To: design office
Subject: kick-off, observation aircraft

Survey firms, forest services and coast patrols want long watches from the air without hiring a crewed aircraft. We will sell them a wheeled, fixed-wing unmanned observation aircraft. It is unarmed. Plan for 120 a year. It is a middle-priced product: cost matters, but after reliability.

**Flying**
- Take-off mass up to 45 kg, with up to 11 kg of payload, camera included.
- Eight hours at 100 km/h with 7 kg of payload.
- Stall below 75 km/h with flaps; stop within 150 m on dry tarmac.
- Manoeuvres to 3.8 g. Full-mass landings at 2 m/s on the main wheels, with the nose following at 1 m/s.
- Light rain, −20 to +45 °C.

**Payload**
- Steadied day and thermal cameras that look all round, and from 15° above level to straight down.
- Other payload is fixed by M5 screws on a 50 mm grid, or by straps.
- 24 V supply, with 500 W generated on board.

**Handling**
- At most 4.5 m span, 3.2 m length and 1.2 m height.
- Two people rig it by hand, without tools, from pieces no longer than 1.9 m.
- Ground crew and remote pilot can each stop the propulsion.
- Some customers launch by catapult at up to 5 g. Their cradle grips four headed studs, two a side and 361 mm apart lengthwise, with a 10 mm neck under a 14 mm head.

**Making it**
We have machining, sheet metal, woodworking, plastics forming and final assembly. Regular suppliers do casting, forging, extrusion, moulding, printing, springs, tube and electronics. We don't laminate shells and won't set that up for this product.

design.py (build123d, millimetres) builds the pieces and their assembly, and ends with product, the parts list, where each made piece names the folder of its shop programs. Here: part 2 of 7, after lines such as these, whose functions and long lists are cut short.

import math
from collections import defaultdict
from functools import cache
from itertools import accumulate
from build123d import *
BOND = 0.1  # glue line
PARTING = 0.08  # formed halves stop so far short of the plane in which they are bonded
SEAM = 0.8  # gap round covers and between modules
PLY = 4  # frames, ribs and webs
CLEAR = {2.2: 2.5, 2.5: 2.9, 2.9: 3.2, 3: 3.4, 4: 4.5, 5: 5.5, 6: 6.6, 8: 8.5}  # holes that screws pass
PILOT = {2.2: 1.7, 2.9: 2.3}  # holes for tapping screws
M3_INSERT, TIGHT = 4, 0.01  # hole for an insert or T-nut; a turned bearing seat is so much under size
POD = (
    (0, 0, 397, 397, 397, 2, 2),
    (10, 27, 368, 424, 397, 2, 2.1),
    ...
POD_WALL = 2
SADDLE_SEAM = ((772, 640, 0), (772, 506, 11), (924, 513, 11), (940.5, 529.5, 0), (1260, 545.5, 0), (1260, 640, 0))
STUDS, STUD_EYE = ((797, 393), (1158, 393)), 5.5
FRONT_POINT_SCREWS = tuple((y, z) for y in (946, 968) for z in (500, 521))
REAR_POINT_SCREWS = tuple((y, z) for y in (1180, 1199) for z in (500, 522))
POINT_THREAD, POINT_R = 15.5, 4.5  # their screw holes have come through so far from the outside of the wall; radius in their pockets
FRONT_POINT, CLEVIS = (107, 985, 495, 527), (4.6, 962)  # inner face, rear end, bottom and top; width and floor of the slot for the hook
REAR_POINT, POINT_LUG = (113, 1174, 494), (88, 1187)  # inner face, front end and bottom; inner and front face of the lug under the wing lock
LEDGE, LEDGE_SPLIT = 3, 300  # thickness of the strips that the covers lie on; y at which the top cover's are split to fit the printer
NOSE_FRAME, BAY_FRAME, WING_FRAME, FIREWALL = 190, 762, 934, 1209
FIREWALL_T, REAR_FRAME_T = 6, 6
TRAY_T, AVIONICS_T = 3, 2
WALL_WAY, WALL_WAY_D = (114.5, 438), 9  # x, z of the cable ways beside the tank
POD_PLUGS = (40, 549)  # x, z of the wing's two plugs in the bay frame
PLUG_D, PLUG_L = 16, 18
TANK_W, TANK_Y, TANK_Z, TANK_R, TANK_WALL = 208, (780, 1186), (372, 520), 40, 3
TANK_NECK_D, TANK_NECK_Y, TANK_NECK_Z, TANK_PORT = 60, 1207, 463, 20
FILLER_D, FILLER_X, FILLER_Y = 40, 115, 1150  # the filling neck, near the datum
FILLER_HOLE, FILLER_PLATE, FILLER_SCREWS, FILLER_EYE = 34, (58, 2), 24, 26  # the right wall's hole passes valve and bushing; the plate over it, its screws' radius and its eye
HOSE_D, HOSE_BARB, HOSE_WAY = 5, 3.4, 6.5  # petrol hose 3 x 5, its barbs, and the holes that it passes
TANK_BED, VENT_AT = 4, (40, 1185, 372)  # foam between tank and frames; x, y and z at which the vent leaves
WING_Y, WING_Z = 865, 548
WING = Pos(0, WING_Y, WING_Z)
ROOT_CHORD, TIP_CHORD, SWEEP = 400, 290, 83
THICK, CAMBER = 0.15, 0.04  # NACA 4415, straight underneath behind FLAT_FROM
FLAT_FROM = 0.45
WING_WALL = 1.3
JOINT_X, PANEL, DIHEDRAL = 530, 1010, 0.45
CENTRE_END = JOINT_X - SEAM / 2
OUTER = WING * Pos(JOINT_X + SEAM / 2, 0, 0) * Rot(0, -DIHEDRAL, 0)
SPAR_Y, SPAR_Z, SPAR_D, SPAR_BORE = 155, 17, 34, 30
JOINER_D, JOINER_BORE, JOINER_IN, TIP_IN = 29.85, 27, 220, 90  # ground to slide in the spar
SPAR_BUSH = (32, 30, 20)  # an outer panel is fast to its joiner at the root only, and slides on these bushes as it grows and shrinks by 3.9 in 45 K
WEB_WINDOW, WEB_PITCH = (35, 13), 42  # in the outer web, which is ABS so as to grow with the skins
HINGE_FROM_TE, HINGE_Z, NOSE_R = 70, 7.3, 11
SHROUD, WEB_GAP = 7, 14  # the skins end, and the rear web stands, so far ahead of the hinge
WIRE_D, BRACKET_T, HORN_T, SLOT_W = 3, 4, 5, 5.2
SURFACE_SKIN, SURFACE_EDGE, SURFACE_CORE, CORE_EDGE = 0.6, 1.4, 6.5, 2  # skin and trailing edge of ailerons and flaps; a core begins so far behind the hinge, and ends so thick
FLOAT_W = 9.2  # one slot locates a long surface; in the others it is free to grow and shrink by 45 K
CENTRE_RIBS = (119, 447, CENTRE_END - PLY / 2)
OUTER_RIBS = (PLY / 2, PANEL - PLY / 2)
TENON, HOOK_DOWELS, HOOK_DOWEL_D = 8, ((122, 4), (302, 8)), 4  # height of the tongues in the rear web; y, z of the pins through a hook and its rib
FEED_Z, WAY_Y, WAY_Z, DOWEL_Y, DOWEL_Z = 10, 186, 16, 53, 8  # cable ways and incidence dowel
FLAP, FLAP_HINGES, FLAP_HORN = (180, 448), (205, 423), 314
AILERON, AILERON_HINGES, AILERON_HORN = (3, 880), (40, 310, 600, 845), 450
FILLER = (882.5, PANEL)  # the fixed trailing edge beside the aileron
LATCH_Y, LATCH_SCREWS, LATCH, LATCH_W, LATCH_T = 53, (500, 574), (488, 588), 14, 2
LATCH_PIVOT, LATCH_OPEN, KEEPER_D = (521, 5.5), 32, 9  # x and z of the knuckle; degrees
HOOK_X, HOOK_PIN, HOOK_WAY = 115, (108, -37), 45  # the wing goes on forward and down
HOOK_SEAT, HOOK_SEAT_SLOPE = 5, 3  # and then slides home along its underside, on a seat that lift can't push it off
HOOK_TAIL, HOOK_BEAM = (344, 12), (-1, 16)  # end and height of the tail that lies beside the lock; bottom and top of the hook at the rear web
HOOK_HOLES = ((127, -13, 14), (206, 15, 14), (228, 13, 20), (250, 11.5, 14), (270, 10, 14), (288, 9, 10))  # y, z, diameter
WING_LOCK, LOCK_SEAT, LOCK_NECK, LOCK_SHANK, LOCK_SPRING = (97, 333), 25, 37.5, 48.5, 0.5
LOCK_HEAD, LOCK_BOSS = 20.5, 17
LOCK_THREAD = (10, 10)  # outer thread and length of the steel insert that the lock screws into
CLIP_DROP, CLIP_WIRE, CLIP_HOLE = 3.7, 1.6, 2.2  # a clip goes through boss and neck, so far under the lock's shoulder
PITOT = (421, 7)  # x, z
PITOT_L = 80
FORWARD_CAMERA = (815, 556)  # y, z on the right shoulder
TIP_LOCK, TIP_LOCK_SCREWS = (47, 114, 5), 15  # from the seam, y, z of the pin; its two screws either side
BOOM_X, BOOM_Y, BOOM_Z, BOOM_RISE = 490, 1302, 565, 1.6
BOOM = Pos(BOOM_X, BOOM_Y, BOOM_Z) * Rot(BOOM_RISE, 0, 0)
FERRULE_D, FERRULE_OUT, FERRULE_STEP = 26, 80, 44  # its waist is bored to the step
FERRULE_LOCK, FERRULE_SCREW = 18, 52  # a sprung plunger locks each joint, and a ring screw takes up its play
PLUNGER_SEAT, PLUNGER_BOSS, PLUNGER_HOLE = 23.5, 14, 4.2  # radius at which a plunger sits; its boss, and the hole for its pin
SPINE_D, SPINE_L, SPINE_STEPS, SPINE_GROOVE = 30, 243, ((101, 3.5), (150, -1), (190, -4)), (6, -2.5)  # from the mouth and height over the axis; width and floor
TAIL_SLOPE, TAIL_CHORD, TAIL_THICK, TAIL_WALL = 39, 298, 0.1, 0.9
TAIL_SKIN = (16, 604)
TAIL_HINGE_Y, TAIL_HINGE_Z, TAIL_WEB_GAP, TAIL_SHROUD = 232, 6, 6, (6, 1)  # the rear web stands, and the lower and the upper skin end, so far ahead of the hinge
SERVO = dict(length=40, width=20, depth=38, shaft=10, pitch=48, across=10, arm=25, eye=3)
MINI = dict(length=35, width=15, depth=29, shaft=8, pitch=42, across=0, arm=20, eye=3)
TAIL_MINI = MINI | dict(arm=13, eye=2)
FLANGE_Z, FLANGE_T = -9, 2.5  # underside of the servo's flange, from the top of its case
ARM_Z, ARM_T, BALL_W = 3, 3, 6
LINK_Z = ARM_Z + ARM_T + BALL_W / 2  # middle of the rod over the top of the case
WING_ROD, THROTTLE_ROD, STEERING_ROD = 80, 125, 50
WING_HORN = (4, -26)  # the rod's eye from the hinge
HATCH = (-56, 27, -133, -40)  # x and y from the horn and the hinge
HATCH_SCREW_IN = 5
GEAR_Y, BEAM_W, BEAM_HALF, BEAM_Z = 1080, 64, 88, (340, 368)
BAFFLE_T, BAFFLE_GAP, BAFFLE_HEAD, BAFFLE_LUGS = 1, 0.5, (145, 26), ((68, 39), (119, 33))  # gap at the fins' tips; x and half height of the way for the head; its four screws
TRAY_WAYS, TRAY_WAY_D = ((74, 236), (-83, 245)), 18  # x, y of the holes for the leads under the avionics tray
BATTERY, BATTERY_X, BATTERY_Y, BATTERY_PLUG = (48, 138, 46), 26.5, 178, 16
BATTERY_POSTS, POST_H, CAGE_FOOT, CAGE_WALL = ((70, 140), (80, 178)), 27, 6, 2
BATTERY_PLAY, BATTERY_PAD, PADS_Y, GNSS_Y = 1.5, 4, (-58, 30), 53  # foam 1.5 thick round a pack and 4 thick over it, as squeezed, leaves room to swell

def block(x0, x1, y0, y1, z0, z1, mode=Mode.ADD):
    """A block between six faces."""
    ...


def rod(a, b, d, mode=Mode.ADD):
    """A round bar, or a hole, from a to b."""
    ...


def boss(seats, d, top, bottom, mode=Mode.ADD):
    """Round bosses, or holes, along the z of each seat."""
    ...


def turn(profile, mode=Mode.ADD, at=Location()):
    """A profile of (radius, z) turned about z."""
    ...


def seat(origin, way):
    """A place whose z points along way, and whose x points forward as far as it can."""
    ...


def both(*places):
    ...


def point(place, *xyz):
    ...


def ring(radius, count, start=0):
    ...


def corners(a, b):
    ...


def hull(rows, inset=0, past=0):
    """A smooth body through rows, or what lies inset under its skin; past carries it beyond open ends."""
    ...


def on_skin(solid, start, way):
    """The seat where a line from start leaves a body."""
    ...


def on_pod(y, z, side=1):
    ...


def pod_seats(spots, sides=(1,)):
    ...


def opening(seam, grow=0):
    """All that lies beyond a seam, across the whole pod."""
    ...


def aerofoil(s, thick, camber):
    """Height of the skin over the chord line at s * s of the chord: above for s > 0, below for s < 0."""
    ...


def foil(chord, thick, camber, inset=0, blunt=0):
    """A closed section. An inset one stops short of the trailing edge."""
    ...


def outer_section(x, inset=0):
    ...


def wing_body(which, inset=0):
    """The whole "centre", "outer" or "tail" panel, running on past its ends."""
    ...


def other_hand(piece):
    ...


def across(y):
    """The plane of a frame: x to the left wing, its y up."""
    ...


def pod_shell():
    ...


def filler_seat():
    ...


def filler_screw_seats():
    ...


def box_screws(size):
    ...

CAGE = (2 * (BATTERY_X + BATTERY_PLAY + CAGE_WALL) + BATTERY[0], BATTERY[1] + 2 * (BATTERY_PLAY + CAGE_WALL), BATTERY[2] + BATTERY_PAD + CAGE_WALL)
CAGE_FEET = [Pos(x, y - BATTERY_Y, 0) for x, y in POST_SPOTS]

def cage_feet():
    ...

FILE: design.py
def make_battery_cage():
    """Two bridges over both packs, on feet that share the tray's screws."""
    width, length, height = CAGE
    with BuildPart() as p:
        block(-width / 2, width / 2, -length / 2, length / 2, 0, height)
        fillet(p.edges().filter_by(Axis.Y).group_by(Axis.Z)[-1], 6)
        extrude(cage_feet(), CAGE_FOOT)
        with BuildSketch(across(length / 2 - CAGE_WALL)):
            with Locations((0, height / 2 - CAGE_WALL - 3)):
                RectangleRounded(width - 2 * CAGE_WALL, height + 6, 3)
        extrude(amount=length - 2 * CAGE_WALL, mode=Mode.SUBTRACT)
        block(-width, width, PADS_Y[0] + 12, PADS_Y[1] - 8, 14, height, Mode.SUBTRACT)
        block(-1, 1, -length / 2, length / 2, 0, 14)  # between the packs
        for s in (1, -1):
            x = s * BATTERY_X + BATTERY_PLUG
            block(x - 9, x + 9, length / 2 - 3, length / 2, 0, 30, Mode.SUBTRACT)  # the leads
        boss(CAGE_FEET, CLEAR[4], CAGE_FOOT, 0, Mode.SUBTRACT)
        boss([Pos(x, GNSS_Y + y, height) for x, y in box_screws(GNSS)], CLEAR[3], 0, -CAGE_WALL, Mode.SUBTRACT)
    return p.part


def make_battery_band():
    with BuildPart() as p:
        with BuildSketch(Plane.XY.offset(3)):
            Rectangle(BATTERY[0] + 2 * BATTERY_PLAY, BATTERY[1] + 2 * BATTERY_PLAY)
            Rectangle(*BATTERY[:2], mode=Mode.SUBTRACT)
        extrude(amount=10)
    return p.part


def pad(width, length, thickness):
    with BuildPart() as p:
        block(-width / 2, width / 2, -length / 2, length / 2, 0, thickness)
    return p.part


def hexagon_spacer(d, flats, length):
    with BuildPart() as p:
        with BuildSketch():
            RegularPolygon(flats / 2, 6, major_radius=False)
            Circle(d / 2, mode=Mode.SUBTRACT)
        extrude(amount=length)
    return p.part


BUNG, FILLER_AT = Pos(0, TANK_NECK_Y, TANK_NECK_Z) * Rot(-90, 0, 0), seat((-FILLER_X, FILLER_Y, TANK_NECK_Z), (-1, 0, 0))


def tank_body(inset=0):
    with BuildPart() as p:
        with BuildSketch(across(TANK_Y[0] + inset)):
            with Locations((0, sum(TANK_Z) / 2)):
                RectangleRounded(TANK_W - 2 * inset, TANK_Z[1] - TANK_Z[0] - 2 * inset, TANK_R - inset)
        extrude(amount=TANK_Y[0] - TANK_Y[1] + 2 * inset)
        ends = p.faces().sort_by(Axis.Y)
        fillet(ends[0].edges() + ends[-1].edges(), 12 - inset)
        rod((0, GEAR_Y, TANK_NECK_Z), (0, TANK_NECK_Y - inset, TANK_NECK_Z), TANK_NECK_D - 2 * inset)
        fillet(p.edges(Select.NEW), TANK_WALL + inset)
        fillet(p.faces().sort_by(Axis.Y)[-1].edges(), 7 - inset)
        rod((0, FILLER_Y, TANK_NECK_Z), (inset - FILLER_X, FILLER_Y, TANK_NECK_Z), FILLER_D - 2 * inset)
        fillet(p.edges(Select.NEW), 1 + inset)
        fillet(p.faces().sort_by(Axis.X)[0].edges(), 5 - inset)
    return p.part


def make_tank():
    with BuildPart() as p:
        add(tank_body())
        add(tank_body(TANK_WALL), mode=Mode.SUBTRACT)
        boss([BUNG, FILLER_AT], TANK_PORT, 1, -2 * TANK_WALL, Mode.SUBTRACT)
    return p.part


def make_tank_band():
    """Soft foam tape 5 thick, squeezed to 4 under a frame, and to 2 by a swollen tank."""
    with BuildPart() as p:
        with BuildSketch(across(0)):
            RectangleRounded(TANK_W + 2 * TANK_BED, TANK_Z[1] - TANK_Z[0] + 2 * TANK_BED, TANK_R + TANK_BED)
            RectangleRounded(TANK_W, TANK_Z[1] - TANK_Z[0], TANK_R, mode=Mode.SUBTRACT)
        extrude(amount=5, both=True)
    return p.part


def grommet(hole, wall, bore, rim, lip):
    """About the face of the wall that it sits in."""
    with BuildPart() as p:
        turn([(bore / 2, lip), (rim / 2, lip), (rim / 2, 0), (hole / 2, 0), (hole / 2, -wall), (hole / 2 + 1, -wall), (hole / 2, -wall - lip), (bore / 2, -wall - lip)])
    return p.part


def make_frame_grommet():
    return grommet(WALL_WAY_D, PLY, 6.5, 12, 1.5)


def make_thick_frame_grommet():
    return grommet(WALL_WAY_D, REAR_FRAME_T, 6.5, 12, 1.5)


def make_baffle_grommet():
    return grommet(WALL_WAY_D, BAFFLE_T, 6.5, 12, 1.5)


def make_tray_grommet():
    return grommet(TRAY_WAY_D, AVIONICS_T, 14, 21, 1.2)


def make_filler_grommet():
    """Seals the plate round the filling valve, so that what drips stays outside. Its membrane lets the valve follow the tank by 2."""
    r, t = FILLER_EYE / 2, FILLER_PLATE[1]
    with BuildPart() as p:
        turn([(9, 0), (r - 1, 0), (r - 1, 1.2), (r + 2, 1.2), (r + 2, 0), (r, 0), (r, -t), (r + 1, -t), (r, -t - 1.2), (r - 1, -t - 1.2), (r - 1, -0.8), (9, -0.8)])
    return p.part


def filler_disc(hole, outside, inside):
    """A ring about the filler, between two insets from the pod's skin."""
    with BuildPart() as p:
        boss([filler_seat()], FILLER_PLATE[0], 5, -10)
        boss([filler_seat()], hole, 5, -10, Mode.SUBTRACT)
        add(hull(POD, outside), mode=Mode.INTERSECT)
        add(hull(POD, inside), mode=Mode.SUBTRACT)
    return p.part


def make_filler_ring():
    """Bonded inside the wall, for the plate's screws."""
    with BuildPart() as p:
        add(filler_disc(FILLER_HOLE, POD_WALL + BOND, POD_WALL + 2 * LEDGE))
        boss(filler_screw_seats(), PILOT[2.9], 0, -10, Mode.SUBTRACT)
    return p.part


def make_filler_plate():
    """With it off, valve and bushing are changed from outside."""
    with BuildPart() as p:
        add(filler_disc(FILLER_EYE, -FILLER_PLATE[1] - 3 * BOND, -3 * BOND))
        boss(filler_screw_seats(), CLEAR[2.9], 4, -1, Mode.SUBTRACT)
    return p.part


SHANK, PORT_LIP = 16, 2
BARB = [(7, -10), (8.7, -6.5), (8.7, -TANK_WALL - PORT_LIP), (SHANK / 2, -TANK_WALL - PORT_LIP), (SHANK / 2, PORT_LIP), (14, PORT_LIP), (14, 5)]  # catches behind the grommet
STUBS = {"feed": (-3.5, 2), "probe": (3.5, 2), "vent": (0, -4)}


def make_tank_grommet():
    """A fitting's shank squeezes its wall by a fifth."""
    return grommet(TANK_PORT, TANK_WALL, SHANK - 1, 28, PORT_LIP)


def make_filling_valve():
    """Its flange lies behind the filler plate, so that no coupling can pull it out."""
    with BuildPart() as p:
        turn([(3, -10), *BARB, (9, 5), (9, 15), (8.5, 15.5), (3, 15.5)])
    return p.part


def make_fuel_pickup():
    """Bung with feed and vent barbs outside, and stubs for the lines in the tank."""
    with BuildPart() as p:
        turn([(0, -10), *BARB, (11, 5), (11, 22), (0, 22)])
        rod((-20, 0, 16), (20, 0, 16), HOSE_BARB)
        boss([Pos(*spot) for spot in STUBS.values()], HOSE_BARB, -10, -20)
    return p.part


def make_catapult_stud():
    with BuildPart() as p:
        turn([(0, -10), (2.4, -10), (3, -9.4), (3, 0), (11, 0), (11, 2), (10, 3), (5, 3), (5, 8), (7, 8), (7, 10), (6, 11), (0, 11)])
        rod((-6, 0, STUD_EYE), (6, 0, STUD_EYE), 3, Mode.SUBTRACT)  # for a tommy bar
    return p.part


HOOK_PIN_AT = WING * Pos(FRONT_POINT[0], *HOOK_PIN) * Rot(0, 90, 0)


def front_point_outline():
    _, rear, bottom, top = FRONT_POINT
    with BuildSketch(Plane.YZ, mode=Mode.PRIVATE) as s:
        Polygon((WING_FRAME + PLY + BOND, bottom), (rear - 10, bottom), (rear, bottom + 10), (rear, top - 10), (rear - 10, top), (WING_FRAME + PLY + BOND, top), align=None)
    return s.sketch.face()


def front_point_pocket():
    _, _, bottom, top = FRONT_POINT
    front, rear = WING_FRAME + PLY + 3, CLEVIS[1] - 3
    with BuildSketch(Plane.YZ, mode=Mode.PRIVATE) as s:
        with Locations(((front + rear) / 2, (bottom + top) / 2)):
            RectangleRounded(rear - front, top - bottom - 5, POINT_R)
    return s.sketch.face()


@cache
def make_left_front_hardpoint():
    """A clevis for the wing's hook, with the pin through both cheeks."""
    width, floor = CLEVIS
    with BuildPart() as p:
        extrude(Pos(FRONT_POINT[0], 0, 0) * front_point_outline(), 40, dir=LEFT)
        add(hull(POD, POD_WALL + BOND), mode=Mode.INTERSECT)
        extrude(front_point_pocket(), HOOK_X + width / 2, dir=LEFT, mode=Mode.SUBTRACT)
        block(HOOK_X - width / 2, HOOK_X + width / 2, floor, 1000, 480, 540, Mode.SUBTRACT)
        boss([HOOK_PIN_AT], 8 + BOND, 30, 0, Mode.SUBTRACT)
        boss(pod_seats(FRONT_POINT_SCREWS), 3, 0, -POINT_THREAD, Mode.SUBTRACT)  # M3
    return p.part


def make_right_front_hardpoint():
    return other_hand(make_left_front_hardpoint())


LOCK_INSERT = WING * Pos(*WING_LOCK, LOCK_SEAT - LOCK_NECK - 2)


def rear_point_outline():
    """The wing's trailing edge bears on its top behind the hinge; ahead of that it stays clear of the skin."""
    def under(y, gap):
        return y, WING_Z + ROOT_CHORD * aerofoil(-math.sqrt((y - WING_Y) / ROOT_CHORD), THICK, CAMBER) - gap

    (_, front, bottom), rear, step = REAR_POINT, FIREWALL - BOND, WING_Y + HINGE_Y
    with BuildSketch(Plane.YZ, mode=Mode.PRIVATE) as s:
        Polygon((front, bottom), (rear, bottom), under(rear, 0), under(step, 0), under(step - 3, 1), under(front, 1), align=None)
        fillet(s.vertices().sort_by_distance((*under(step - 3, 1), 0))[0], 2 * POINT_R)
    return s.sketch.face()


@cache
def make_left_rear_hardpoint():
    """A plate on the wall, with a lug that takes the wing lock."""
    lug_under = LOCK_INSERT.position.Z - LOCK_THREAD[1]
    with BuildPart() as p:
        extrude(Pos(POINT_LUG[0], 0, 0) * rear_point_outline(), 50, dir=LEFT)
        add(hull(POD, POD_WALL + BOND), mode=Mode.INTERSECT)
        block(0, REAR_POINT[0], 1100, 1300, 400, lug_under, Mode.SUBTRACT)
        block(0, REAR_POINT[0], 1100, POINT_LUG[1], 400, 600, Mode.SUBTRACT)
        boss([LOCK_INSERT], LOCK_THREAD[0], 0, -LOCK_THREAD[1], Mode.SUBTRACT)  # M10
        boss([LOCK_INSERT], 8.3, 20, 0, Mode.SUBTRACT)  # the lock's neck keeps the wing from sliding aft
        boss(pod_seats(REAR_POINT_SCREWS), 3, 0, -POINT_THREAD, Mode.SUBTRACT)  # M3
    return p.part


def make_right_rear_hardpoint():
    return other_hand(make_left_rear_hardpoint())


def make_wing_saddle():
    with BuildPart() as p:
        add(pod_shell())
        add(opening(SADDLE_SEAM, -SEAM), mode=Mode.INTERSECT)
        block(-200, 200, 700, 932, 400, 700, Mode.INTERSECT)
        add(Pos(0, -hook_path()[0].X, -hook_path()[0].Y) * opening(SADDLE_SEAM, -SEAM / 2), mode=Mode.INTERSECT)  # room to slide home
        add(WING * wing_body("centre", -BOND), mode=Mode.SUBTRACT)
        add(WING * (wing_body("centre", -SEAM) & Solid.make_box(400, 100, 40, Plane((-200, -10, -40)))), mode=Mode.SUBTRACT)
        boss([on_pod(*FORWARD_CAMERA, -1)], 10.2, 1, -4, Mode.SUBTRACT)
    return p.part


def make_forward_camera():
    with BuildPart() as p:
        block(-12, 12, -10, 10, 2, 18)
        fillet(p.edges(), 3)
        boss([Location()], 13, 2, 0)
        boss([Location()], 10, 0, -6)
        rod((12, 0, 10), (19, 0, 10), 12)
    return p.part


# ================================================================ wing
UNDERSIDE = math.degrees(math.atan((aerofoil(-1, THICK, CAMBER) - aerofoil(-math.sqrt(FLAT_FROM), THICK, CAMBER)) / (1 - FLAT_FROM)))
HINGE_Y = ROOT_CHORD - HINGE_FROM_TE
# The hinge line of each panel, in the panel's frame.
HINGE = {
    "centre": Pos(0, HINGE_Y, HINGE_Z),
    "outer": Pos(0, HINGE_Y, HINGE_Z) * Rot(0, 0, math.degrees(math.atan((SWEEP + TIP_CHORD - ROOT_CHORD) / PANEL))),
    "tail": Pos(0, TAIL_HINGE_Y, 0),
}
UNDER = Pos(0, 0, -11.5) * Rot(UNDERSIDE, 0, 0)  # the flat underside, from the hinge line
HATCHES = {"centre": HINGE["centre"] * Pos(FLAP_HORN, 0, 0) * UNDER, "outer": HINGE["outer"] * Pos(AILERON_HORN, 0, 0) * UNDER}
HATCH_MIDDLE = Pos((HATCH[0] + HATCH[1]) / 2, (HATCH[2] + HATCH[3]) / 2, 0)
HATCH_SIZE = (HATCH[1] - HATCH[0], HATCH[3] - HATCH[2])
HATCH_SPOTS = corners(HATCH_SIZE[0] / 2 - HATCH_SCREW_IN, HATCH_SIZE[1] / 2 - HATCH_SCREW_IN)
IN_OUTER = OUTER.inverse() * WING
JOINER = IN_OUTER * Pos(JOINT_X - JOINER_IN, SPAR_Y, SPAR_Z) * Rot(0, 90, 0)
JOINER_L = JOINER_IN + PANEL + TIP_IN
DOWEL = Pos(JOINT_X - 20, DOWEL_Y, DOWEL_Z) * Rot(0, 90, 0)
WING_PLUG = Pos(CENTRE_END, WAY_Y, WAY_Z) * Rot(0, 90, 0)
PITOT_AT = seat((PITOT[0], 0, PITOT[1]), (0, -1, 0))
HOOK_SLOT = (94, 156, 7)  # from y, to y, width
LATCH_HOLE, FEED_HOLE = 11.5, 15


@cache
def latch_frame():
    """Just over the wing's upper skin, with x along the span."""
    return on_skin(wing_body("centre"), (0, LATCH_Y, 0), (0, 0, 1)) * Rot(0, 0, 90) * Pos(0, 0, 0.4)


def feed_seats():
    return both(on_skin(wing_body("centre"), (POD_PLUGS[0], 50, FEED_Z + 0.5), (0, -1, 0)))


def latch_seats():
    return [latch_frame() * Pos(x, 0, 0) for x in LATCH_SCREWS]


def ahead_of(which, gap):
    """All that lies more than gap ahead of a panel's hinge line."""
    return HINGE[which] * Solid.make_box(2400, 500, 200, Plane((-1200, -500 - gap, -100)))

def hatch_opening(hatch):
    """The hatch's outline in plan, with its seam."""
    middle = Plane(hatch * HATCH_MIDDLE)
    with BuildSketch(Plane((middle.origin.X, middle.origin.Y, -40), x_dir=(middle.x_dir.X, middle.x_dir.Y, 0))) as s:
        RectangleRounded(HATCH_SIZE[0] + SEAM, HATCH_SIZE[1] + SEAM, 5.4)
    return s.sketch.face()


@cache
def skin(which, upper):
    """One half of a panel's skin, parted on the chord plane."""
    span = {"centre": (-CENTRE_END, CENTRE_END), "outer": (0, PANEL), "tail": TAIL_SKIN}[which]
    with BuildPart() as p:
        add(wing_body(which))
        block(*span, -10, 500, *((PARTING, 80) if upper else (-80, -PARTING)), Mode.INTERSECT)
        add(ahead_of(which, TAIL_SHROUD[upper] if which == "tail" else SHROUD), mode=Mode.INTERSECT)
        add(wing_body(which, TAIL_WALL if which == "tail" else WING_WALL), mode=Mode.SUBTRACT)
    return p.part


def make_centre_upper_skin():
    with BuildPart() as p:
        add(skin("centre", True))
        boss(both(latch_seats()[0]), LATCH_HOLE, 2, -5, Mode.SUBTRACT)
        boss([PITOT_AT], 6.2, 2, -12, Mode.SUBTRACT)
        boss(feed_seats(), FEED_HOLE, 5, -8, Mode.SUBTRACT)
    return p.part


def hook_slots():
    with BuildSketch(Plane.XY.offset(-40)) as s:
        with Locations([(x, sum(HOOK_SLOT[:2]) / 2) for x in (HOOK_X, -HOOK_X)]):
            SlotOverall(HOOK_SLOT[1] - HOOK_SLOT[0], HOOK_SLOT[2], rotation=90)
    return s.sketch.faces()


def make_centre_lower_skin():
    with BuildPart() as p:
        add(skin("centre", False))
        window = hatch_opening(HATCHES["centre"])
        extrude([window, window.mirror(Plane.YZ)], 50, dir=(0, 0, 1), mode=Mode.SUBTRACT)
        extrude(hook_slots(), 50, mode=Mode.SUBTRACT)
    return p.part


@cache
def make_left_outer_upper_skin():
    with BuildPart() as p:
        add(skin("outer", True))
        boss([IN_OUTER * latch_seats()[1]], LATCH_HOLE, 2, -6, Mode.SUBTRACT)
    return p.part


def make_right_outer_upper_skin():
    return other_hand(make_left_outer_upper_skin())


@cache
def make_left_outer_lower_skin():
    with BuildPart() as p:
        add(skin("outer", False))
        extrude(hatch_opening(HATCHES["outer"]), 50, dir=(0, 0, 1), mode=Mode.SUBTRACT)
    return p.part


def make_right_outer_lower_skin():
    return other_hand(make_left_outer_lower_skin())


def rib(outline, end, holes, tenon_z=None):
    """A plate about x = 0 inside an outline, up to y = end, with round holes (y, z, diameter) and a tenon through the rear web."""
    with BuildPart() as p:
        extrude(Face(outline), PLY / 2, dir=(1, 0, 0), both=True)
        block(-5, 5, -10, end, -50, 80, Mode.INTERSECT)
        if tenon_z is not None:
            block(-PLY / 2, PLY / 2, end, end + PLY, tenon_z - TENON / 2, tenon_z + TENON / 2)
        for y, z, d in holes:
            rod((-5, y, z), (5, y, z), d, Mode.SUBTRACT)
    return p.part


def make_centre_rib():
    holes = ((SPAR_Y, SPAR_Z, SPAR_D + 2 * BOND), (WAY_Y, WAY_Z, PLUG_D + 2 * BOND), (DOWEL_Y, DOWEL_Z, 8.2), (88, 13, 30), (228, 14, 30), (270, 12, 22), *((y, z, HOOK_DOWEL_D + BOND) for y, z in HOOK_DOWELS))
    return rib(foil(ROOT_CHORD, THICK, CAMBER, WING_WALL + BOND), HINGE_Y - WEB_GAP - PLY - BOND, holes, HINGE_Z)


def outer_rib(x, holes):
    level = point(IN_OUTER, JOINT_X + x, 0, 0).Z
    ways = [(SPAR_Y, SPAR_Z + level, SPAR_BORE + BOND), (WAY_Y, WAY_Z + level, PLUG_D + 2 * BOND)]
    end = point(HINGE["outer"], x, 0, 0).Y - WEB_GAP - PLY - 2 * BOND
    return rib(Pos(-x, 0, 0) * outer_section(x, WING_WALL + 2 * BOND), end, ways + holes, HINGE_Z)


def make_root_rib():
    return outer_rib(OUTER_RIBS[0], [(DOWEL_Y, DOWEL_Z, 8.2), (98, 13, 32), (226, 12, 28), (264, 10, 20)])


def make_end_rib():
    return outer_rib(OUTER_RIBS[1], [(*TIP_LOCK[1:], 12.2), (226, 12, 20), (264, 10, 12)])


# Foam cores. Each is drawn lying on its flat underside. It sits in saddles on the centre spar or on the joiner's bushes, is bonded to them and to both skins, and leaves no skin free over more than 40 where the wing bends most.
CORE_INSET, CORE_R, CORE_BRIDGE, CORE_CLEAR = WING_WALL + BOND, 6, 4, 2.5  # corner of its pockets; between windows; ahead of the rear web
CORE_NOSE, CORE_SADDLE, CORE_THROUGH = 12, 32, 70  # solid behind the leading edge; length of the saddles on the spar; the roof of a pocket that goes right through
# Name: panel, from x, to x.
CORES = {
    "middle": ("centre", PLY / 2 + BOND - HOOK_X, HOOK_X - PLY / 2 - BOND),
    "centre": ("centre", CENTRE_RIBS[0] + PLY / 2 + BOND, CENTRE_RIBS[1] - PLY / 2 - BOND),
    "outer": ("outer", PLY + BOND, PANEL - PLY - BOND),
}
CORE_ROWS = ((12, 51), (55, 95), (99, 139), (174, 214), (218, 258), (262, 302))  # from y, to y of the windows
CORE_WIDE, CORE_WIDE_ROWS = 560, ((12, 139), (174, 232), (236, 302))  # beyond this x the skin's stress is under a third of the root's
CORE_WAYS = ((79, 93, 34), (181, 195, 32), (223, 237, 28))  # from y, to y and roof of the ways for the pitot's, the main and the flap's lead


def core_frame(panel):
    under = Plane(HINGE[panel] * UNDER * Pos(0, 0, CORE_INSET))
    normal, span = under.z_dir, Vector(1, 0, 0)
    return Plane(normal * under.origin.dot(normal), x_dir=span - normal * span.dot(normal), z_dir=normal).location


def core_section(panel, x):
    section = outer_section(x, CORE_INSET) if panel == "outer" else Pos(x, 0, 0) * foil(ROOT_CHORD, THICK, CAMBER, CORE_INSET)
    return core_frame(panel).inverse() * section


def core_spar(panel):
    """Two points of the spar's axis, beyond the core's ends, and the width of its bed."""
    ends = [point(JOINER, 0, 0, z) for z in (0, JOINER_L)] if panel == "outer" else [Vector(x, SPAR_Y, SPAR_Z) for x in (-JOINT_X, JOINT_X)]
    return [point(core_frame(panel).inverse(), *end) for end in ends], (SPAR_BUSH[0] if panel == "outer" else SPAR_D) + 2 * BOND


def core_rear(panel):
    """Two points of the core's rear face."""
    return [point(core_frame(panel).inverse() * HINGE[panel], x, -WEB_GAP - PLY - CORE_CLEAR, -12) for x in (-JOINT_X, PANEL + 50)]


def core_bays(name):
    """Number and pitch of the windows along the span; a saddle stands between each two."""
    _, x0, x1 = CORES[name]
    count = math.ceil((x1 - x0) / 130)
    return count, (x1 - x0 - CORE_BRIDGE) / count


def bush_places():
    """One at the root and one in each saddle."""
    (count, pitch), start = core_bays("outer"), JOINER_IN + SEAM / 2 + CORES["outer"][1]
    return [JOINER * Pos(0, 0, start + max(k * pitch + (CORE_BRIDGE - SPAR_BUSH[2]) / 2, 3 * BOND)) for k in range(count)]


def core_pockets(name):
    """From x, to x, from y, to y and roof of what is cut from below: windows, ways for the leads, and room for the fittings."""
    panel, x0, x1 = CORES[name]
    (a, b), (count, pitch), pockets = core_rear(panel), core_bays(name), []
    (spar, _), bed = core_spar(panel)
    channel = (spar.Y - bed / 2 - 1, spar.Y + bed / 2 + 1)
    for right in (x0 + (k + 1) * pitch for k in range(count)):
        nose, rear = CORE_NOSE + SWEEP * right / PANEL * (panel == "outer"), a.Y + (b.Y - a.Y) * (right - a.X) / (b.X - a.X) - CORE_BRIDGE
        rows = CORE_WIDE_ROWS if right - pitch > CORE_WIDE else CORE_ROWS
        rows = [(max(front, nose), min(back, channel[0] - CORE_BRIDGE)) if back < spar.Y else (max(front, channel[1] + CORE_BRIDGE), min(back, rear)) for front, back in rows]
        pockets += [(right - pitch + CORE_BRIDGE, right, *row, CORE_THROUGH) for row in rows if row[1] - row[0] > 2 * CORE_R + 2]
        pockets.append((right - pitch + (CORE_BRIDGE + CORE_SADDLE) / 2, right + (CORE_BRIDGE - CORE_SADDLE) / 2, *channel, CORE_THROUGH))
    pockets += [(x0 - 10, x1 + 10, *way) for way in CORE_WAYS[slice(1, 2) if name == "outer" else slice(3)]]
    if name == "middle":
        return pockets + [(s * POD_PLUGS[0] - 9, s * POD_PLUGS[0] + 9, -10, 237, 36) for s in (1, -1)]
    x, y, _ = point(core_frame(panel).inverse() * HATCHES[panel], 0, 0, 0)
    pockets += [(x + HATCH[0] - 14, x + HATCH[1] + 11, y + HATCH[2] - 10, y + HATCH[3] + 10, 7), (x - 65, x + 18, 181, y - 47, 26)]
    if name == "centre":
        return pockets + [(PITOT[0] - 10, x1 + 10, -10, 19, CORE_THROUGH), (PITOT[0] - 8, PITOT[0] + 8, 5, 93, 36)]
    plugs = [(x0 - 10, PLUG_L + 8, 178, 197, 37), (PANEL - PLUG_L - 8, x1 + 10, 178, 197, 28)]
    return pockets + plugs + [(x0 - 10, LATCH_SCREWS[1] - JOINT_X + 14, 40, 72, CORE_THROUGH), (x1 - 6, x1 + 10, 70, 130, CORE_THROUGH)]


@cache
def core(name):
    panel, x0, x1 = CORES[name]
    (a, b), bed = core_spar(panel)
    rear = core_rear(panel)
    with BuildPart() as p:
        add(Solid.make_loft([core_section(panel, x) for x in (x0 - 10, x1 + 10)], ruled=True))
        block(x0, x1, -10, ROOT_CHORD, -5, CORE_THROUGH, Mode.INTERSECT)
        split(bisect_by=Plane(rear[0], z_dir=(rear[1] - rear[0]).cross(Vector(0, 0, 1))))
        with BuildSketch(Plane(a, x_dir=(b - a).cross(Vector(0, 1, 0)), z_dir=b - a)):
            with Locations((-30, 0)):
                SlotCenterToCenter(60, bed)
        extrude(amount=(b - a).length, mode=Mode.SUBTRACT)
        for roof in sorted({pocket[-1] for pocket in core_pockets(name)}):
            with BuildSketch(Plane.XY.offset(-5)):
                for left, right, front, back, _ in (pocket for pocket in core_pockets(name) if pocket[-1] == roof):
                    with Locations(((left + right) / 2, (front + back) / 2)):
                        RectangleRounded(right - left, back - front, CORE_R + 0.5)
            extrude(amount=roof + 5, mode=Mode.SUBTRACT)
    return p.part


def make_middle_core():
    return core("middle")


def make_left_centre_core():
    return core("centre")


def make_right_centre_core():
    return other_hand(core("centre"))


def make_left_outer_core():
    return core("outer")


def make_right_outer_core():
    return other_hand(core("outer"))


def web(outline, hinges, ribs=(), windows=()):
    """The rear spar, level with its hinge line and slotted for the brackets and the ribs' tenons; windows are (x, z, length, height, radius)."""
    with BuildPart() as p:
        with BuildSketch(across(PLY / 2)):
            Polygon(*outline, align=None)
            with Locations([(x, 0) for x in hinges]):
                Rectangle(BRACKET_T + 2 * BOND, TENON + 2 * BOND, mode=Mode.SUBTRACT)
            for x in ribs:
                with Locations((x, 0)):
                    Rectangle(PLY + 4 * BOND, TENON + 2 * BOND, mode=Mode.SUBTRACT)
            for x, z, *size in windows:
                with Locations((x, z)):
                    RectangleRounded(*size, mode=Mode.SUBTRACT)
        extrude(amount=PLY)
    return p.part


def web_edges(chord):
    s = math.sqrt(1 - (HINGE_FROM_TE + WEB_GAP) / chord)
    return [chord * aerofoil(k * s, THICK, CAMBER) - HINGE_Z - k * (WING_WALL + 1.5 * BOND) for k in (-1, 1)]


def make_centre_web():
    (low, high), end = web_edges(ROOT_CHORD), CENTRE_RIBS[-2] + PLY / 2
    tails = [(s * HOOK_X, 0, PLY + 4 * BOND, HOOK_TAIL[1] + 4 * BOND, BOND) for s in (1, -1)]
    return web(((-end, low), (end, low), (end, high), (-end, high)), [s * x for x in FLAP_HINGES for s in (1, -1)], [s * x for x in CENTRE_RIBS[:2] for s in (1, -1)], tails)


def make_outer_web():
    root, tip = web_edges(ROOT_CHORD), web_edges(TIP_CHORD)
    line = Plane(HINGE["outer"])
    ribs = [(x + (WEB_GAP + PLY / 2) * line.y_dir.X) / line.x_dir.X for x in OUTER_RIBS]
    windows = [(x, 1, *WEB_WINDOW, 5) for x in range(WEB_PITCH, PANEL - WEB_PITCH // 2, WEB_PITCH) if min(abs(x - hinge) for hinge in AILERON_HINGES) > WEB_WINDOW[0] / 2 + 8]
    return web(((1, root[0]), (PANEL - 0.5, tip[0]), (PANEL - 0.5, tip[1]), (1, root[1])), AILERON_HINGES, ribs, windows)


def bracket(gap, shoulder, eye):
    """A hinge bracket about its wire: a tongue through the web, a shoulder on it, and the eye."""
    with BuildPart() as p:
        with BuildSketch(Plane.YZ):
            half = ((-gap - PLY - 2, 4), (-gap + BOND, 4), (-gap + BOND, shoulder), (-gap + 2.5, shoulder), (0, eye))
            Polygon(*[(y, -z) for y, z in half], *half[::-1], align=None)
            Circle(eye)
            Circle(WIRE_D / 2 + 0.05, mode=Mode.SUBTRACT)
        extrude(amount=BRACKET_T / 2, both=True)
    return p.part


def make_wing_hinge_bracket():
    return bracket(WEB_GAP, 8, 5.5)


def surface_face(way):
    """The upper (1) or lower (-1) face of an aileron or flap: a frame on the hinge whose y runs aft along it, and its length from the nose."""
    edge = Vector(HINGE_FROM_TE, way * SURFACE_EDGE / 2 - HINGE_Z)
    slope = math.atan2(edge.Y, edge.X) - way * math.asin(NOSE_R / edge.length)
    return Rot(math.degrees(slope), 0, 0), math.sqrt(edge.length**2 - NOSE_R**2)


def surface_outline(inset):
    """The section about the hinge, so far under its skin."""
    (top, upper), (bottom, lower), r = surface_face(1), surface_face(-1), NOSE_R - inset
    with BuildSketch(mode=Mode.PRIVATE) as s:
        with BuildLine():
            corners_at = [tuple(point(*spot))[1:] for spot in ((top, 0, 0, r), (top, 0, upper, r), (bottom, 0, lower, -r), (bottom, 0, 0, -r))]
            Polyline(corners_at)
            ThreePointArc(corners_at[-1], (-r, 0), corners_at[0])
        make_face()
    return Plane.YZ * s.sketch.face()


SURFACE_BED = surface_face(-1)[0] * Pos(0, 0, SURFACE_SKIN + BOND - NOSE_R)  # the plane on which a core lies
HINGE_SLOT, HORN_SLOT = 2, 24  # how far the slots reach along the lower skin; along the upper one, all reach as far as a hinge's


def surface_slots(hinges, horns):
    """Place, width and reach. Where there are more than two hinges, the second locates the surface and the others float."""
    return [(x, SLOT_W if k == 1 or len(hinges) == 2 else FLOAT_W, HINGE_SLOT) for k, x in enumerate(hinges)] + [(x, SLOT_W, HORN_SLOT) for x in horns]


def surface_skin(span, hinges, horn_x):
    """One sheet, wrapped round the nose and bonded shut at the trailing edge."""
    with BuildPart() as p:
        extrude(Pos(span[0], 0, 0) * surface_outline(0), span[1] - span[0], dir=(1, 0, 0))
        extrude(Pos(span[0], 0, 0) * surface_outline(SURFACE_SKIN), span[1] - span[0], dir=(1, 0, 0), mode=Mode.SUBTRACT)
        for x, width, reach in surface_slots(hinges, [horn_x]):
            for way, length in ((1, HINGE_SLOT), (-1, reach)):
                add(surface_face(way)[0] * Solid.make_box(width, length + 15, 14, Plane((x - width / 2, -15, 5 * way - 7))), mode=Mode.SUBTRACT)
    return p.part


def wedge(span, front, high, taper, notches, mitre=0):
    """A foam core on its flat underside, so high at its front. Notches (x, width, to y) take the horns."""
    rear = front + (high - CORE_EDGE) / math.tan(math.radians(taper))
    with BuildPart() as p:
        with BuildSketch(Plane.YZ.offset(span[0])):
            Polygon((front, 0), (rear, 0), (rear, CORE_EDGE), (front, high), align=None)
        extrude(amount=span[1] - span[0])
        with BuildSketch():
            for x, width, reach in notches:
                with Locations((x, reach - 25)):
                    SlotOverall(50, width, rotation=90)
        extrude(amount=high + 1, mode=Mode.SUBTRACT)
        if mitre:
            split(bisect_by=mitre_plane(span[0], mitre))
    return p.part


def mitre_plane(x, angle):
    return Plane((x, 0, 0), z_dir=(1, -math.tan(math.radians(angle)), 0))


def surface_core(span, horn_x):
    taper = surface_face(-1)[0].orientation.X - surface_face(1)[0].orientation.X
    r, angle = NOSE_R - SURFACE_SKIN - BOND, math.radians(taper)
    return wedge(span, SURFACE_CORE, r + r / math.cos(angle) - SURFACE_CORE * math.tan(angle), taper, [(horn_x, SLOT_W, HORN_SLOT + 2)])


def make_nose_rib():
    """Carries the hinge rod, ahead of the core."""
    with BuildPart() as p:
        extrude(surface_outline(SURFACE_SKIN + BOND) & SURFACE_BED * Solid.make_box(20, 30, 30, Plane((-10, SURFACE_CORE - BOND - 30, -1))), PLY / 2, dir=(1, 0, 0), both=True)
        rod((-PLY, 0, 0), (PLY, 0, 0), WIRE_D + 2 * BOND, Mode.SUBTRACT)
    return p.part


def nose_ribs(span, hinges, horn_x):
    """One at each end, and one each side of every slot."""
    return [span[0] + PLY / 2, span[1] - PLY / 2, *(x + s * (width + PLY) / 2 for x, width, _ in surface_slots(hinges, [horn_x]) for s in (1, -1))]


FLAP_LAYOUT = ([x - FLAP_HORN for x in FLAP], [x - FLAP_HORN for x in FLAP_HINGES], 0)  # span, hinges and horn, about its middle
AILERON_LAYOUT = (AILERON, AILERON_HINGES, AILERON_HORN)


def make_flap_skin():
    return surface_skin(*FLAP_LAYOUT)


def make_flap_core():
    return surface_core(*FLAP_LAYOUT[::2])


@cache
def make_left_aileron_skin():
    return surface_skin(*AILERON_LAYOUT)


def make_left_aileron_core():
    return surface_core(*AILERON_LAYOUT[::2])


def make_right_aileron_skin():
    return other_hand(make_left_aileron_skin())


def make_right_aileron_core():
    return other_hand(make_left_aileron_core())


@cache
def make_left_fixed_trailing_edge():
    def level(y, way, wall):
        return y, TIP_CHORD * aerofoil(way * math.sqrt((y - SWEEP) / TIP_CHORD), THICK, CAMBER) - way * wall

    front, rear = SWEEP + TIP_CHORD - HINGE_FROM_TE - WEB_GAP - 1, SWEEP + TIP_CHORD - 16
    with BuildPart() as p:
        add(wing_body("outer"))
        add(ahead_of("outer", SHROUD - 0.4), mode=Mode.SUBTRACT)
        add(wing_body("outer", WING_WALL + BOND) & ahead_of("outer", 0))
        add(ahead_of("outer", WEB_GAP - BOND), mode=Mode.SUBTRACT)
        block(*FILLER, 0, 500, -50, 80, Mode.INTERSECT)
        with BuildSketch(Plane.YZ.offset(FILLER[0] + 2)):
            Polygon(level(front, -1, 2.8), level(rear, -1, 1), level(rear, 1, 1), level(front, 1, 2.8), align=None)
        extrude(amount=FILLER[1] - FILLER[0] - 4, mode=Mode.SUBTRACT)
        boss([HINGE["outer"] * Rot(0, 90, 0)], WIRE_D + 1.5, PANEL + 5, 0, Mode.SUBTRACT)
    return p.part


def make_right_fixed_trailing_edge():
    return other_hand(make_left_fixed_trailing_edge())


def horn(eye, boss_r, top, bottom):
    with BuildPart() as p:
        with BuildSketch(Plane.YZ):
            Polygon((0, boss_r), (0, -boss_r), (6, bottom), (eye[0] - 4.5, eye[1]), (eye[0] + 4.5, eye[1]), (21.5, bottom + 1), (21.5, top), align=None)
            Circle(boss_r)
            with Locations(eye):
                Circle(4.5)
                Circle(1.5, mode=Mode.SUBTRACT)  # M3
            Circle(WIRE_D / 2 + 0.1, mode=Mode.SUBTRACT)
        extrude(amount=HORN_T / 2, both=True)
    return p.part


def make_wing_horn():
    return horn(WING_HORN, NOSE_R - 1, 4.9, -11)


# ---------------------------------------------------------------- servos and their hatches
def servo_seats(size):
    """Where the heads of a servo's screws lie."""
    middle = size["length"] / 2 - size["shaft"]
    return [Pos(x, middle + s * size["pitch"] / 2, FLANGE_Z + FLANGE_T) for s in (1, -1) for x in sorted({size["across"] / 2, -size["across"] / 2})]


def servo_case(size):
    half, near = size["width"] / 2, -size["shaft"]
    with BuildPart() as p:
        block(-half, half, near, near + size["length"], -size["depth"], 0)
        fillet(p.edges().filter_by(Axis.Z), 1.5)
        block(-half, half, near - 7.5, near + size["length"] + 7.5, FLANGE_Z, FLANGE_Z + FLANGE_T)
        boss(servo_seats(size), CLEAR[2.9], 0, -FLANGE_T, Mode.SUBTRACT)
        turn([(0, -12), (4.05, -12), (4.05, -7.9), (3.05, -7.9), (3.05, 0), (0, 0)], Mode.SUBTRACT)
    return p.part


def servo_output(size):
    """Splined shaft with its clamped arm, whose eye is tapped."""
    with BuildPart() as p:
        with BuildSketch(Plane.XY.offset(ARM_Z)):
            Polygon((6, 0), (3.5, size["arm"]), (-3.5, size["arm"]), (-6, 0), align=None)
            Circle(6)
            with Locations((0, size["arm"])):
                Circle(3.5)
                Circle(size["eye"] / 2, mode=Mode.SUBTRACT)
        extrude(amount=ARM_T)
        turn([(0, -11.9), (4, -11.9), (4, -8), (3, -8), (3, 0.2), (5, 0.2), (5, ARM_Z), (0, ARM_Z)])
    return p.part


def make_servo_case():
    return servo_case(SERVO)


def make_servo_output():
    return servo_output(SERVO)


def make_mini_servo_case():
    return servo_case(MINI)


def make_mini_servo_output():
    return servo_output(MINI)


def make_tail_servo_case():
    return servo_case(TAIL_MINI)


def make_tail_servo_output():
    return servo_output(TAIL_MINI)


def pushrod(length):
    with BuildPart() as p:
        for y, way in ((0, 1), (length, -1)):
            boss([Pos(0, y, 0)], 8.5, 2, -2)
            rod((0, y + way * 3, 0), (0, y + way * 16, 0), 3.9)
        rod((0, 10, 0), (0, length - 10, 0), 3)
        with Locations((0, 0, 0), (0, length, 0)):
            Sphere(3.45, mode=Mode.SUBTRACT)
    return p.part


def make_pushrod():
    return pushrod(WING_ROD)


def make_long_pushrod():
    return pushrod(THROTTLE_ROD)


def make_steering_rod():
    return pushrod(STEERING_ROD)


def make_link_ball():
    with BuildPart() as p:
        Sphere(3.4)
        block(-5, 5, -5, 5, -2.4, 2.4, Mode.INTERSECT)
        Cylinder(2.5, BALL_W)
        Hole(1.55)
    return p.part


LINK_X = HORN_T / 2 + BALL_W / 2  # the rod lies beside the horn


def lying_servo(size, eye, axis_z, length):
    """A servo ahead of a horn's eye (y, z), its shaft along x and its arm straight down."""
    y = eye[0] - math.sqrt(length**2 - (axis_z - size["arm"] - eye[1]) ** 2)
    return Plane((LINK_X - LINK_Z, y, axis_z), x_dir=(0, 0, 1), z_dir=(1, 0, 0)).location


WING_SERVO = lying_servo(SERVO, tuple(point(UNDER.inverse(), 0, *WING_HORN))[1:], 13, WING_ROD)  # on its hatch


def cradle(place, size, foot):
    """Two posts under a lying servo's flange, reaching foot below its shaft."""
    near, far = -size["shaft"] - 0.3, size["length"] - size["shaft"] + 0.3
    for y in (near - 7.5, far):
        add(place * Solid.make_box(foot + size["width"] / 2, 7.5, 9, Plane((-foot, y, FLANGE_Z - 9))))
    boss([place * s for s in servo_seats(size)], PILOT[2.9], 0, -12, Mode.SUBTRACT)


def blister(radius, length, level, y):
    """The fairing over a servo's arm, open aft for the rod."""
    with BuildPart() as p:
        with BuildSketch():
            Ellipse(radius, length)
            Ellipse(radius - 1.2, length - 1.6, mode=Mode.SUBTRACT)
            Rectangle(50, 100, align=(Align.MIN, Align.CENTER), mode=Mode.INTERSECT)
        revolve(axis=Axis.Y, revolution_arc=180)
        block(-30, 30, length - 9, 60, -30, 1, Mode.SUBTRACT)
        block(-2.5, 5.5, 14, 60, -30, 1, Mode.SUBTRACT)
    return Pos(LINK_X - 1.5, y, level) * p.part


def arm_way(servo, size, reach):
    """Cutters for the arm's slot and for the driver that reaches its screw."""
    y, z = servo.position.Y, servo.position.Z - size["arm"]
    return [Solid.make_box(14, 2 * reach, 16, Plane((LINK_X - 7, y - reach, z + 6))), Solid.make_cylinder(3.3, 25, Plane((LINK_X, y, z), z_dir=(1, 0, 0)))]


@cache
def make_left_servo_hatch():
    with BuildPart() as p:
        with BuildSketch(HATCH_MIDDLE):
            RectangleRounded(*HATCH_SIZE, 5)
            with Locations(HATCH_SPOTS):
                Circle(CLEAR[3] / 2, mode=Mode.SUBTRACT)
        extrude(amount=WING_WALL + BOND)
        block(-44, 15, -122, -52, 1, 2.6)
        add(blister(20, 42, 0.5, WING_SERVO.position.Y))
        cradle(WING_SERVO, SERVO, 12)
        add(arm_way(WING_SERVO, SERVO, 21), mode=Mode.SUBTRACT)
    return p.part


def make_right_servo_hatch():
    return other_hand(make_left_servo_hatch())


def make_hatch_frame():
    with BuildPart() as p:
        with BuildSketch() as s:
            Rectangle(HATCH_SIZE[0] - 8, HATCH_SIZE[1] - 8)
            chamfer(s.vertices(), 11)
            window = s.sketch
            RectangleRounded(HATCH_SIZE[0] + 18, HATCH_SIZE[1] + 14, 6, mode=Mode.REPLACE)
            add(window, mode=Mode.SUBTRACT)
            with Locations(HATCH_SPOTS):
                Circle(M3_INSERT / 2, mode=Mode.SUBTRACT)
        extrude(amount=PLY)
    return p.part


# ---------------------------------------------------------------- wing fittings
def hook_path():
    """The wing's way off its pins, as (y, z) moves: along the seat, then up the ramp."""
    return [Vector(length, 0).rotate(Axis.Z, slope) for length, slope in ((HOOK_SEAT, HOOK_SEAT_SLOPE), (30, HOOK_WAY))]


def make_wing_hook():
    """One metal rib from the pod's pin, round the spar and through the rear web to the lock, so that no glue line carries the pod's leverage."""
    (y, z), (end, tail), web_y = HOOK_PIN, HOOK_TAIL, HINGE_Y - WEB_GAP - PLY - BOND
    low, high = HINGE_Z - tail / 2, HINGE_Z + tail / 2
    with BuildPart() as p:
        with BuildSketch(Plane.YZ) as s:
            Polygon((y - 8, z - 12), (y + 15, z - 12), (SPAR_Y, SPAR_Z - 23), (web_y, HOOK_BEAM[0]), (web_y, low), (end, low), (end, HINGE_Z + 2), (web_y + 2 * PLY, high), (web_y, high),
                    (web_y, HOOK_BEAM[1]), (SPAR_Y, SPAR_Z + 23), (y + 8, 22), (y - 8, -5), align=None)
            fillet(s.vertices().sort_by_distance((SPAR_Y, SPAR_Z - 23, 0))[0], 12)
            with Locations((SPAR_Y, SPAR_Z)):
                Circle(23)
            start = Vector(y, z)
            for move in hook_path():
                SlotCenterPoint(start - move / 2, start, 8.3, mode=Mode.SUBTRACT)
                start -= move
            for at_y, at_z, d in ((SPAR_Y, SPAR_Z, SPAR_D + 2 * BOND), (WAY_Y, WAY_Z, PLUG_D + BOND), *HOOK_HOLES, *((*spot, HOOK_DOWEL_D + BOND) for spot in HOOK_DOWELS)):
                with Locations((at_y, at_z)):
                    Circle(d / 2, mode=Mode.SUBTRACT)
        extrude(amount=PLY / 2, both=True)
    return p.part


EDGE_POCKET = ((304, -2.6), (324, -1.9), (327, -2.9), (384, 0), (384, 3.7), (366, 8.7), (348, 13.5), (329, 18.3), (324, 18.3), (304, 22.6))  # leaves walls of 1.5


def hook_tail_room():
    (end, tail), start = HOOK_TAIL, HINGE_Y - WEB_GAP - 1
    low, high = HINGE_Z - tail / 2 - BOND, HINGE_Z + tail / 2 + BOND
    with BuildPart(mode=Mode.PRIVATE) as p:
        with BuildSketch(Plane.YZ):
            Polygon((start, low), (end + BOND, low), (end + BOND, HINGE_Z + 2 + BOND), (start + 1 + PLY, high), (start, high), align=None)
        extrude(amount=PLY / 2 + 1.5 * BOND, both=True)
    return p.part


def make_centre_trailing_edge():
    end, inside, outside = FLAP[0] - 2, WING_LOCK[0] - LOCK_BOSS / 2 - 0.5, HOOK_X + PLY  # solid from each lock to its hook's tail
    with BuildPart() as p:
        add(wing_body("centre"))
        block(-end, end, HINGE_Y - SHROUD + 0.4, 500, -50, 80, Mode.INTERSECT)
        add(wing_body("centre", WING_WALL + BOND) & Solid.make_box(2 * end, 8, 60, Plane((-end, HINGE_Y - WEB_GAP + BOND, -20))))
        for x0, x1 in ((-end + 2, -outside), (-inside, -1), (1, inside), (outside, end - 2)):
            with BuildSketch(Plane.YZ.offset(x0)):
                Polygon(*EDGE_POCKET, align=None)
            extrude(amount=x1 - x0, mode=Mode.SUBTRACT)
        locks = both(Pos(*WING_LOCK, 0))
        boss(locks, LOCK_BOSS, LOCK_SEAT - LOCK_SPRING, 5)
        boss(locks, CLEAR[8], 30, -10, Mode.SUBTRACT)
        boss([lock * Pos(0, 0, LOCK_SEAT - CLIP_DROP) * Rot(0, 90, 0) for lock in locks], CLIP_HOLE, 10, -10, Mode.SUBTRACT)
        for s in (1, -1):
            add(Pos(s * HOOK_X, BOND, 0) * hook_tail_room(), mode=Mode.SUBTRACT)
    return p.part


def make_wing_lock():
    """Knurled thumb screw M6 whose neck is a shear pin, about its shoulder. Two cross holes take the clip at every quarter turn."""
    with BuildPart() as p:
        turn([(0, -LOCK_SHANK), (2.4, -LOCK_SHANK), (3, 0.6 - LOCK_SHANK), (3, -LOCK_NECK), (4, -LOCK_NECK), (4, 0), (6, 0), (6, LOCK_HEAD - 1), (5, LOCK_HEAD), (0, LOCK_HEAD)])
        for x, y in ring(5, 4)[:2]:
            rod((x, y, -CLIP_DROP), (-x, -y, -CLIP_DROP), CLIP_HOLE, Mode.SUBTRACT)
    return p.part


def make_lock_clip():
    """Its straight leg goes through boss and lock, and its bowed leg springs round the boss."""
    r = (LOCK_BOSS + CLIP_WIRE) / 2
    flat = r * math.tan(math.radians(22.5))
    with BuildPart() as p:
        with BuildLine():
            FilletPolyline((-13, 0), (24, 0), (24, 8), (16, 8), (r + 1, flat - 1), (flat, r), (-flat, r), (-r - 1, flat - 1), (-15, 7), radius=2)
        with BuildSketch(Plane.YZ.offset(-13)):
            Circle(CLIP_WIRE / 2)
        sweep()
    return p.part


def latch_block(which, x0, x1, into, latch):
    """Bonded to the end rib and under the skin: carries the incidence dowel and the latch's insert."""
    with BuildPart() as p:
        block(x0, x1, LATCH_Y - 11, LATCH_Y + 13, 0, 60)
        add(wing_body(which, WING_WALL + BOND), mode=Mode.INTERSECT)
        boss([latch], 10.5, 0, -8)
        boss([latch], 6, 0, -12, Mode.SUBTRACT)
        boss([into * DOWEL], 8.3, 41, -1, Mode.SUBTRACT)
    return p.part


@cache
def make_left_inner_latch_block():
    return latch_block("centre", LATCH_SCREWS[0] - 10, CENTRE_END - PLY - BOND, Location(), latch_seats()[0])


def make_right_inner_latch_block():
    return other_hand(make_left_inner_latch_block())


@cache
def make_left_outer_latch_block():
    return latch_block("outer", PLY + BOND, LATCH_SCREWS[1] - JOINT_X + 10, IN_OUTER, IN_OUTER * latch_seats()[1])


def make_right_outer_latch_block():
    return other_hand(make_left_outer_latch_block())


def make_latch_base():
    """The fixed part of a draw latch, in the latch's frame. Its over-centre link lies in the knuckle."""
    x, z = LATCH_PIVOT
    with BuildPart() as p:
        with BuildSketch(Pos((LATCH[0] + x + 6) / 2, 0, 0)):
            RectangleRounded(x + 6 - LATCH[0], LATCH_W, 1.5)
        extrude(amount=LATCH_T)
        with BuildSketch(across(LATCH_W / 2)):
            Polygon((LATCH_SCREWS[0] + 6, LATCH_T), (x + 4, LATCH_T), (x + 4, z + 2), (x + 2, z + 3.5), (x - 3, z + 3.5), align=None)
        extrude(amount=LATCH_W)
        block(LATCH_SCREWS[0], x + 6, -5.1, 5.1, LATCH_T, 20, Mode.SUBTRACT)
        rod((x, -LATCH_W / 2, z), (x, LATCH_W / 2, z), 3)
        boss([Pos(LATCH_SCREWS[0], 0, 0)], CLEAR[5], LATCH_T, 0, Mode.SUBTRACT)
    return p.part


def make_wing_latch():
    """The draw latch's arm, whose eye drops over the keeper; its heel stops it open."""
    x, z = LATCH_PIVOT
    with BuildPart() as p:
        with BuildSketch(across(LATCH_W / 2)):
            Polygon((x - 5, z - 1), (x, z - 3), (x + 10, LATCH_T), (LATCH[1] - 6, LATCH_T), (LATCH[1], z - 1), (LATCH[1], z + 0.5), (LATCH[1] - 7, z - 0.5), (x + 16, z - 0.5), (x + 2, z + 3), (x - 5, z + 2), align=None)
            with Locations((x, z)):
                Circle(1.55, mode=Mode.SUBTRACT)
        extrude(amount=LATCH_W)
        for s in (1, -1):
            block(x - 6, x + 7, *sorted((s * 5, s * LATCH_W)), 0, 20, Mode.SUBTRACT)
        boss([Pos(LATCH_SCREWS[1], 0, 0)], KEEPER_D + 0.4, 20, 0, Mode.SUBTRACT)
    return p.part

def make_latch_keeper():
    """A stud M5, about the face of its flange."""
    with BuildPart() as p:
        turn([(0, -7), (2, -7), (2.5, -6.5), (2.5, 0), (6.5, 0), (6.5, LATCH_T), (KEEPER_D / 2, LATCH_T), (KEEPER_D / 2, 5), (KEEPER_D / 2 - 1, 6), (0, 6)])
        with BuildSketch(Plane.XY.offset(6)):
            RegularPolygon(2, 6, major_radius=False)
        extrude(amount=-3, mode=Mode.SUBTRACT)
    return p.part


def make_ring_screw(d, length, head):
    """Turned by hand, by a ring that folds flat round its head."""
    with BuildPart() as p:
        turn([(0, -length), (0.39 * d, -length), (d / 2, 0.12 * d - length), (d / 2, 0), (head / 2, 0), (head / 2, 1.2), (0.27 * head, 1.2), (0.27 * head, 3), (0, 3)])
        with Locations((0, 0, 1.9)):
            Torus(head / 2 - 1.1, 0.9)
        rod((0, 1 - head / 2, 2), (0, head / 2 - 1, 2), 1.2)
    return p.part


def make_pitot_block():
    """Bonded to the rib beside it, inside the leading edge."""
    with BuildPart() as p:
        block(PITOT[0] - 8, CENTRE_RIBS[-2] - PLY / 2 - BOND, 0, 15, PITOT[1] - 7, PITOT[1] + 7)
        add(wing_body("centre", WING_WALL + BOND), mode=Mode.INTERSECT)
        boss([PITOT_AT], 6.2, 2, -20, Mode.SUBTRACT)
    return p.part


def make_pitot_tube():
    with BuildPart() as p:
        turn([(0, -16), (3, -16), (3, 0.1), (6, 0.1), (6, 10), (3.5, 16), (3.5, PITOT_L - 3), (2, PITOT_L), (0.8, PITOT_L), (0.8, PITOT_L - 10), (0, PITOT_L - 10)])
    return p.part


BOOM_IN_WING = WING.inverse() * BOOM
SOCKET_L, SOCKET_R, SOCKET_NOSE = 113, (16.8, 17.8), 11  # radius at the nose and at the mouth; rounding of the nose
PLUG_FLOOR = FERRULE_OUT + PLUG_L + 1


def ferrule_seat(place, radius, z=FERRULE_SCREW):
    """For a ferrule whose z points out of the boom and whose screw or plunger comes from its x."""
    return place * Pos(radius, 0, z) * Rot(0, 90, 0)


def plunger_seat(place):
    return ferrule_seat(place, PLUNGER_SEAT, FERRULE_LOCK)


def plunger_boss(place):
    boss([plunger_seat(place)], PLUNGER_BOSS, 0, -9)
    boss([plunger_seat(place)], 7, 0, -8.5, Mode.SUBTRACT)
    boss([plunger_seat(place)], PLUNGER_HOLE, 0, -12, Mode.SUBTRACT)


def make_index_plunger():
    """Stays screwed in its socket. Its spring holds the pin in the ferrule until the knob is pulled. About its shoulder."""
    with BuildPart() as p:
        turn([(0, -14.5), (1.5, -14.5), (2, -14), (2, -7.5), (3, -7.5), (3, 0), (3, 3), (2, 3), (2, 4), (6, 6), (6, 8), (5, 9), (0, 9)])
        with BuildSketch():
            RegularPolygon(4, 6, major_radius=False)
        extrude(amount=3)
    return p.part


def ferrule_bore(place, play):
    r = (FERRULE_D + play) / 2
    turn([(0, -1), (r + 0.6, -1), (r + 0.6, 0), (r, 0.6), (r, FERRULE_OUT + SEAM), (PLUG_D / 2 + BOND, FERRULE_OUT + SEAM), (PLUG_D / 2 + BOND, PLUG_FLOOR), (0, PLUG_FLOOR)], Mode.SUBTRACT, place)


FRONT_FERRULE = Plane((0, 0, 0), x_dir=(0, 0, 1), z_dir=(0, -1, 0)).location  # from the boom's root
REAR_FERRULE = Plane((0, 0, 0), x_dir=(-math.cos(math.radians(42)), 0, -math.sin(math.radians(42))), z_dir=(0, 1, 0)).location  # from its tail end
SPINE_WIRE_WAY, SPINE_WIRE_D = point((BOOM_IN_WING * FRONT_FERRULE).inverse(), BOOM_X, HINGE_Y, HINGE_Z), 4.5  # the flap's hinge rod goes in through it
BELOW = Rot(0, 0, 180)  # at the wing the plunger lies opposite the screw, under the socket
SPINE_HOLES = ((ferrule_seat(BELOW, SPINE_D / 2, FERRULE_LOCK), PLUNGER_HOLE), (ferrule_seat(Location(), SPINE_D / 2), CLEAR[5]))


def spine_body(grow=0):
    with BuildPart() as p:
        boss([Location()], SPINE_D + 2 * grow, SPINE_L + grow, -grow)
        for start, height in SPINE_STEPS:
            block(height + grow, 20, -20, 20, start + grow, SPINE_L + 1, Mode.SUBTRACT)
    return p.part


def spine_blank():
    with BuildPart() as p:
        boss([Location()], SPINE_D, SPINE_L, 0)
        ferrule_bore(Location(), 0.06)
    return p.part
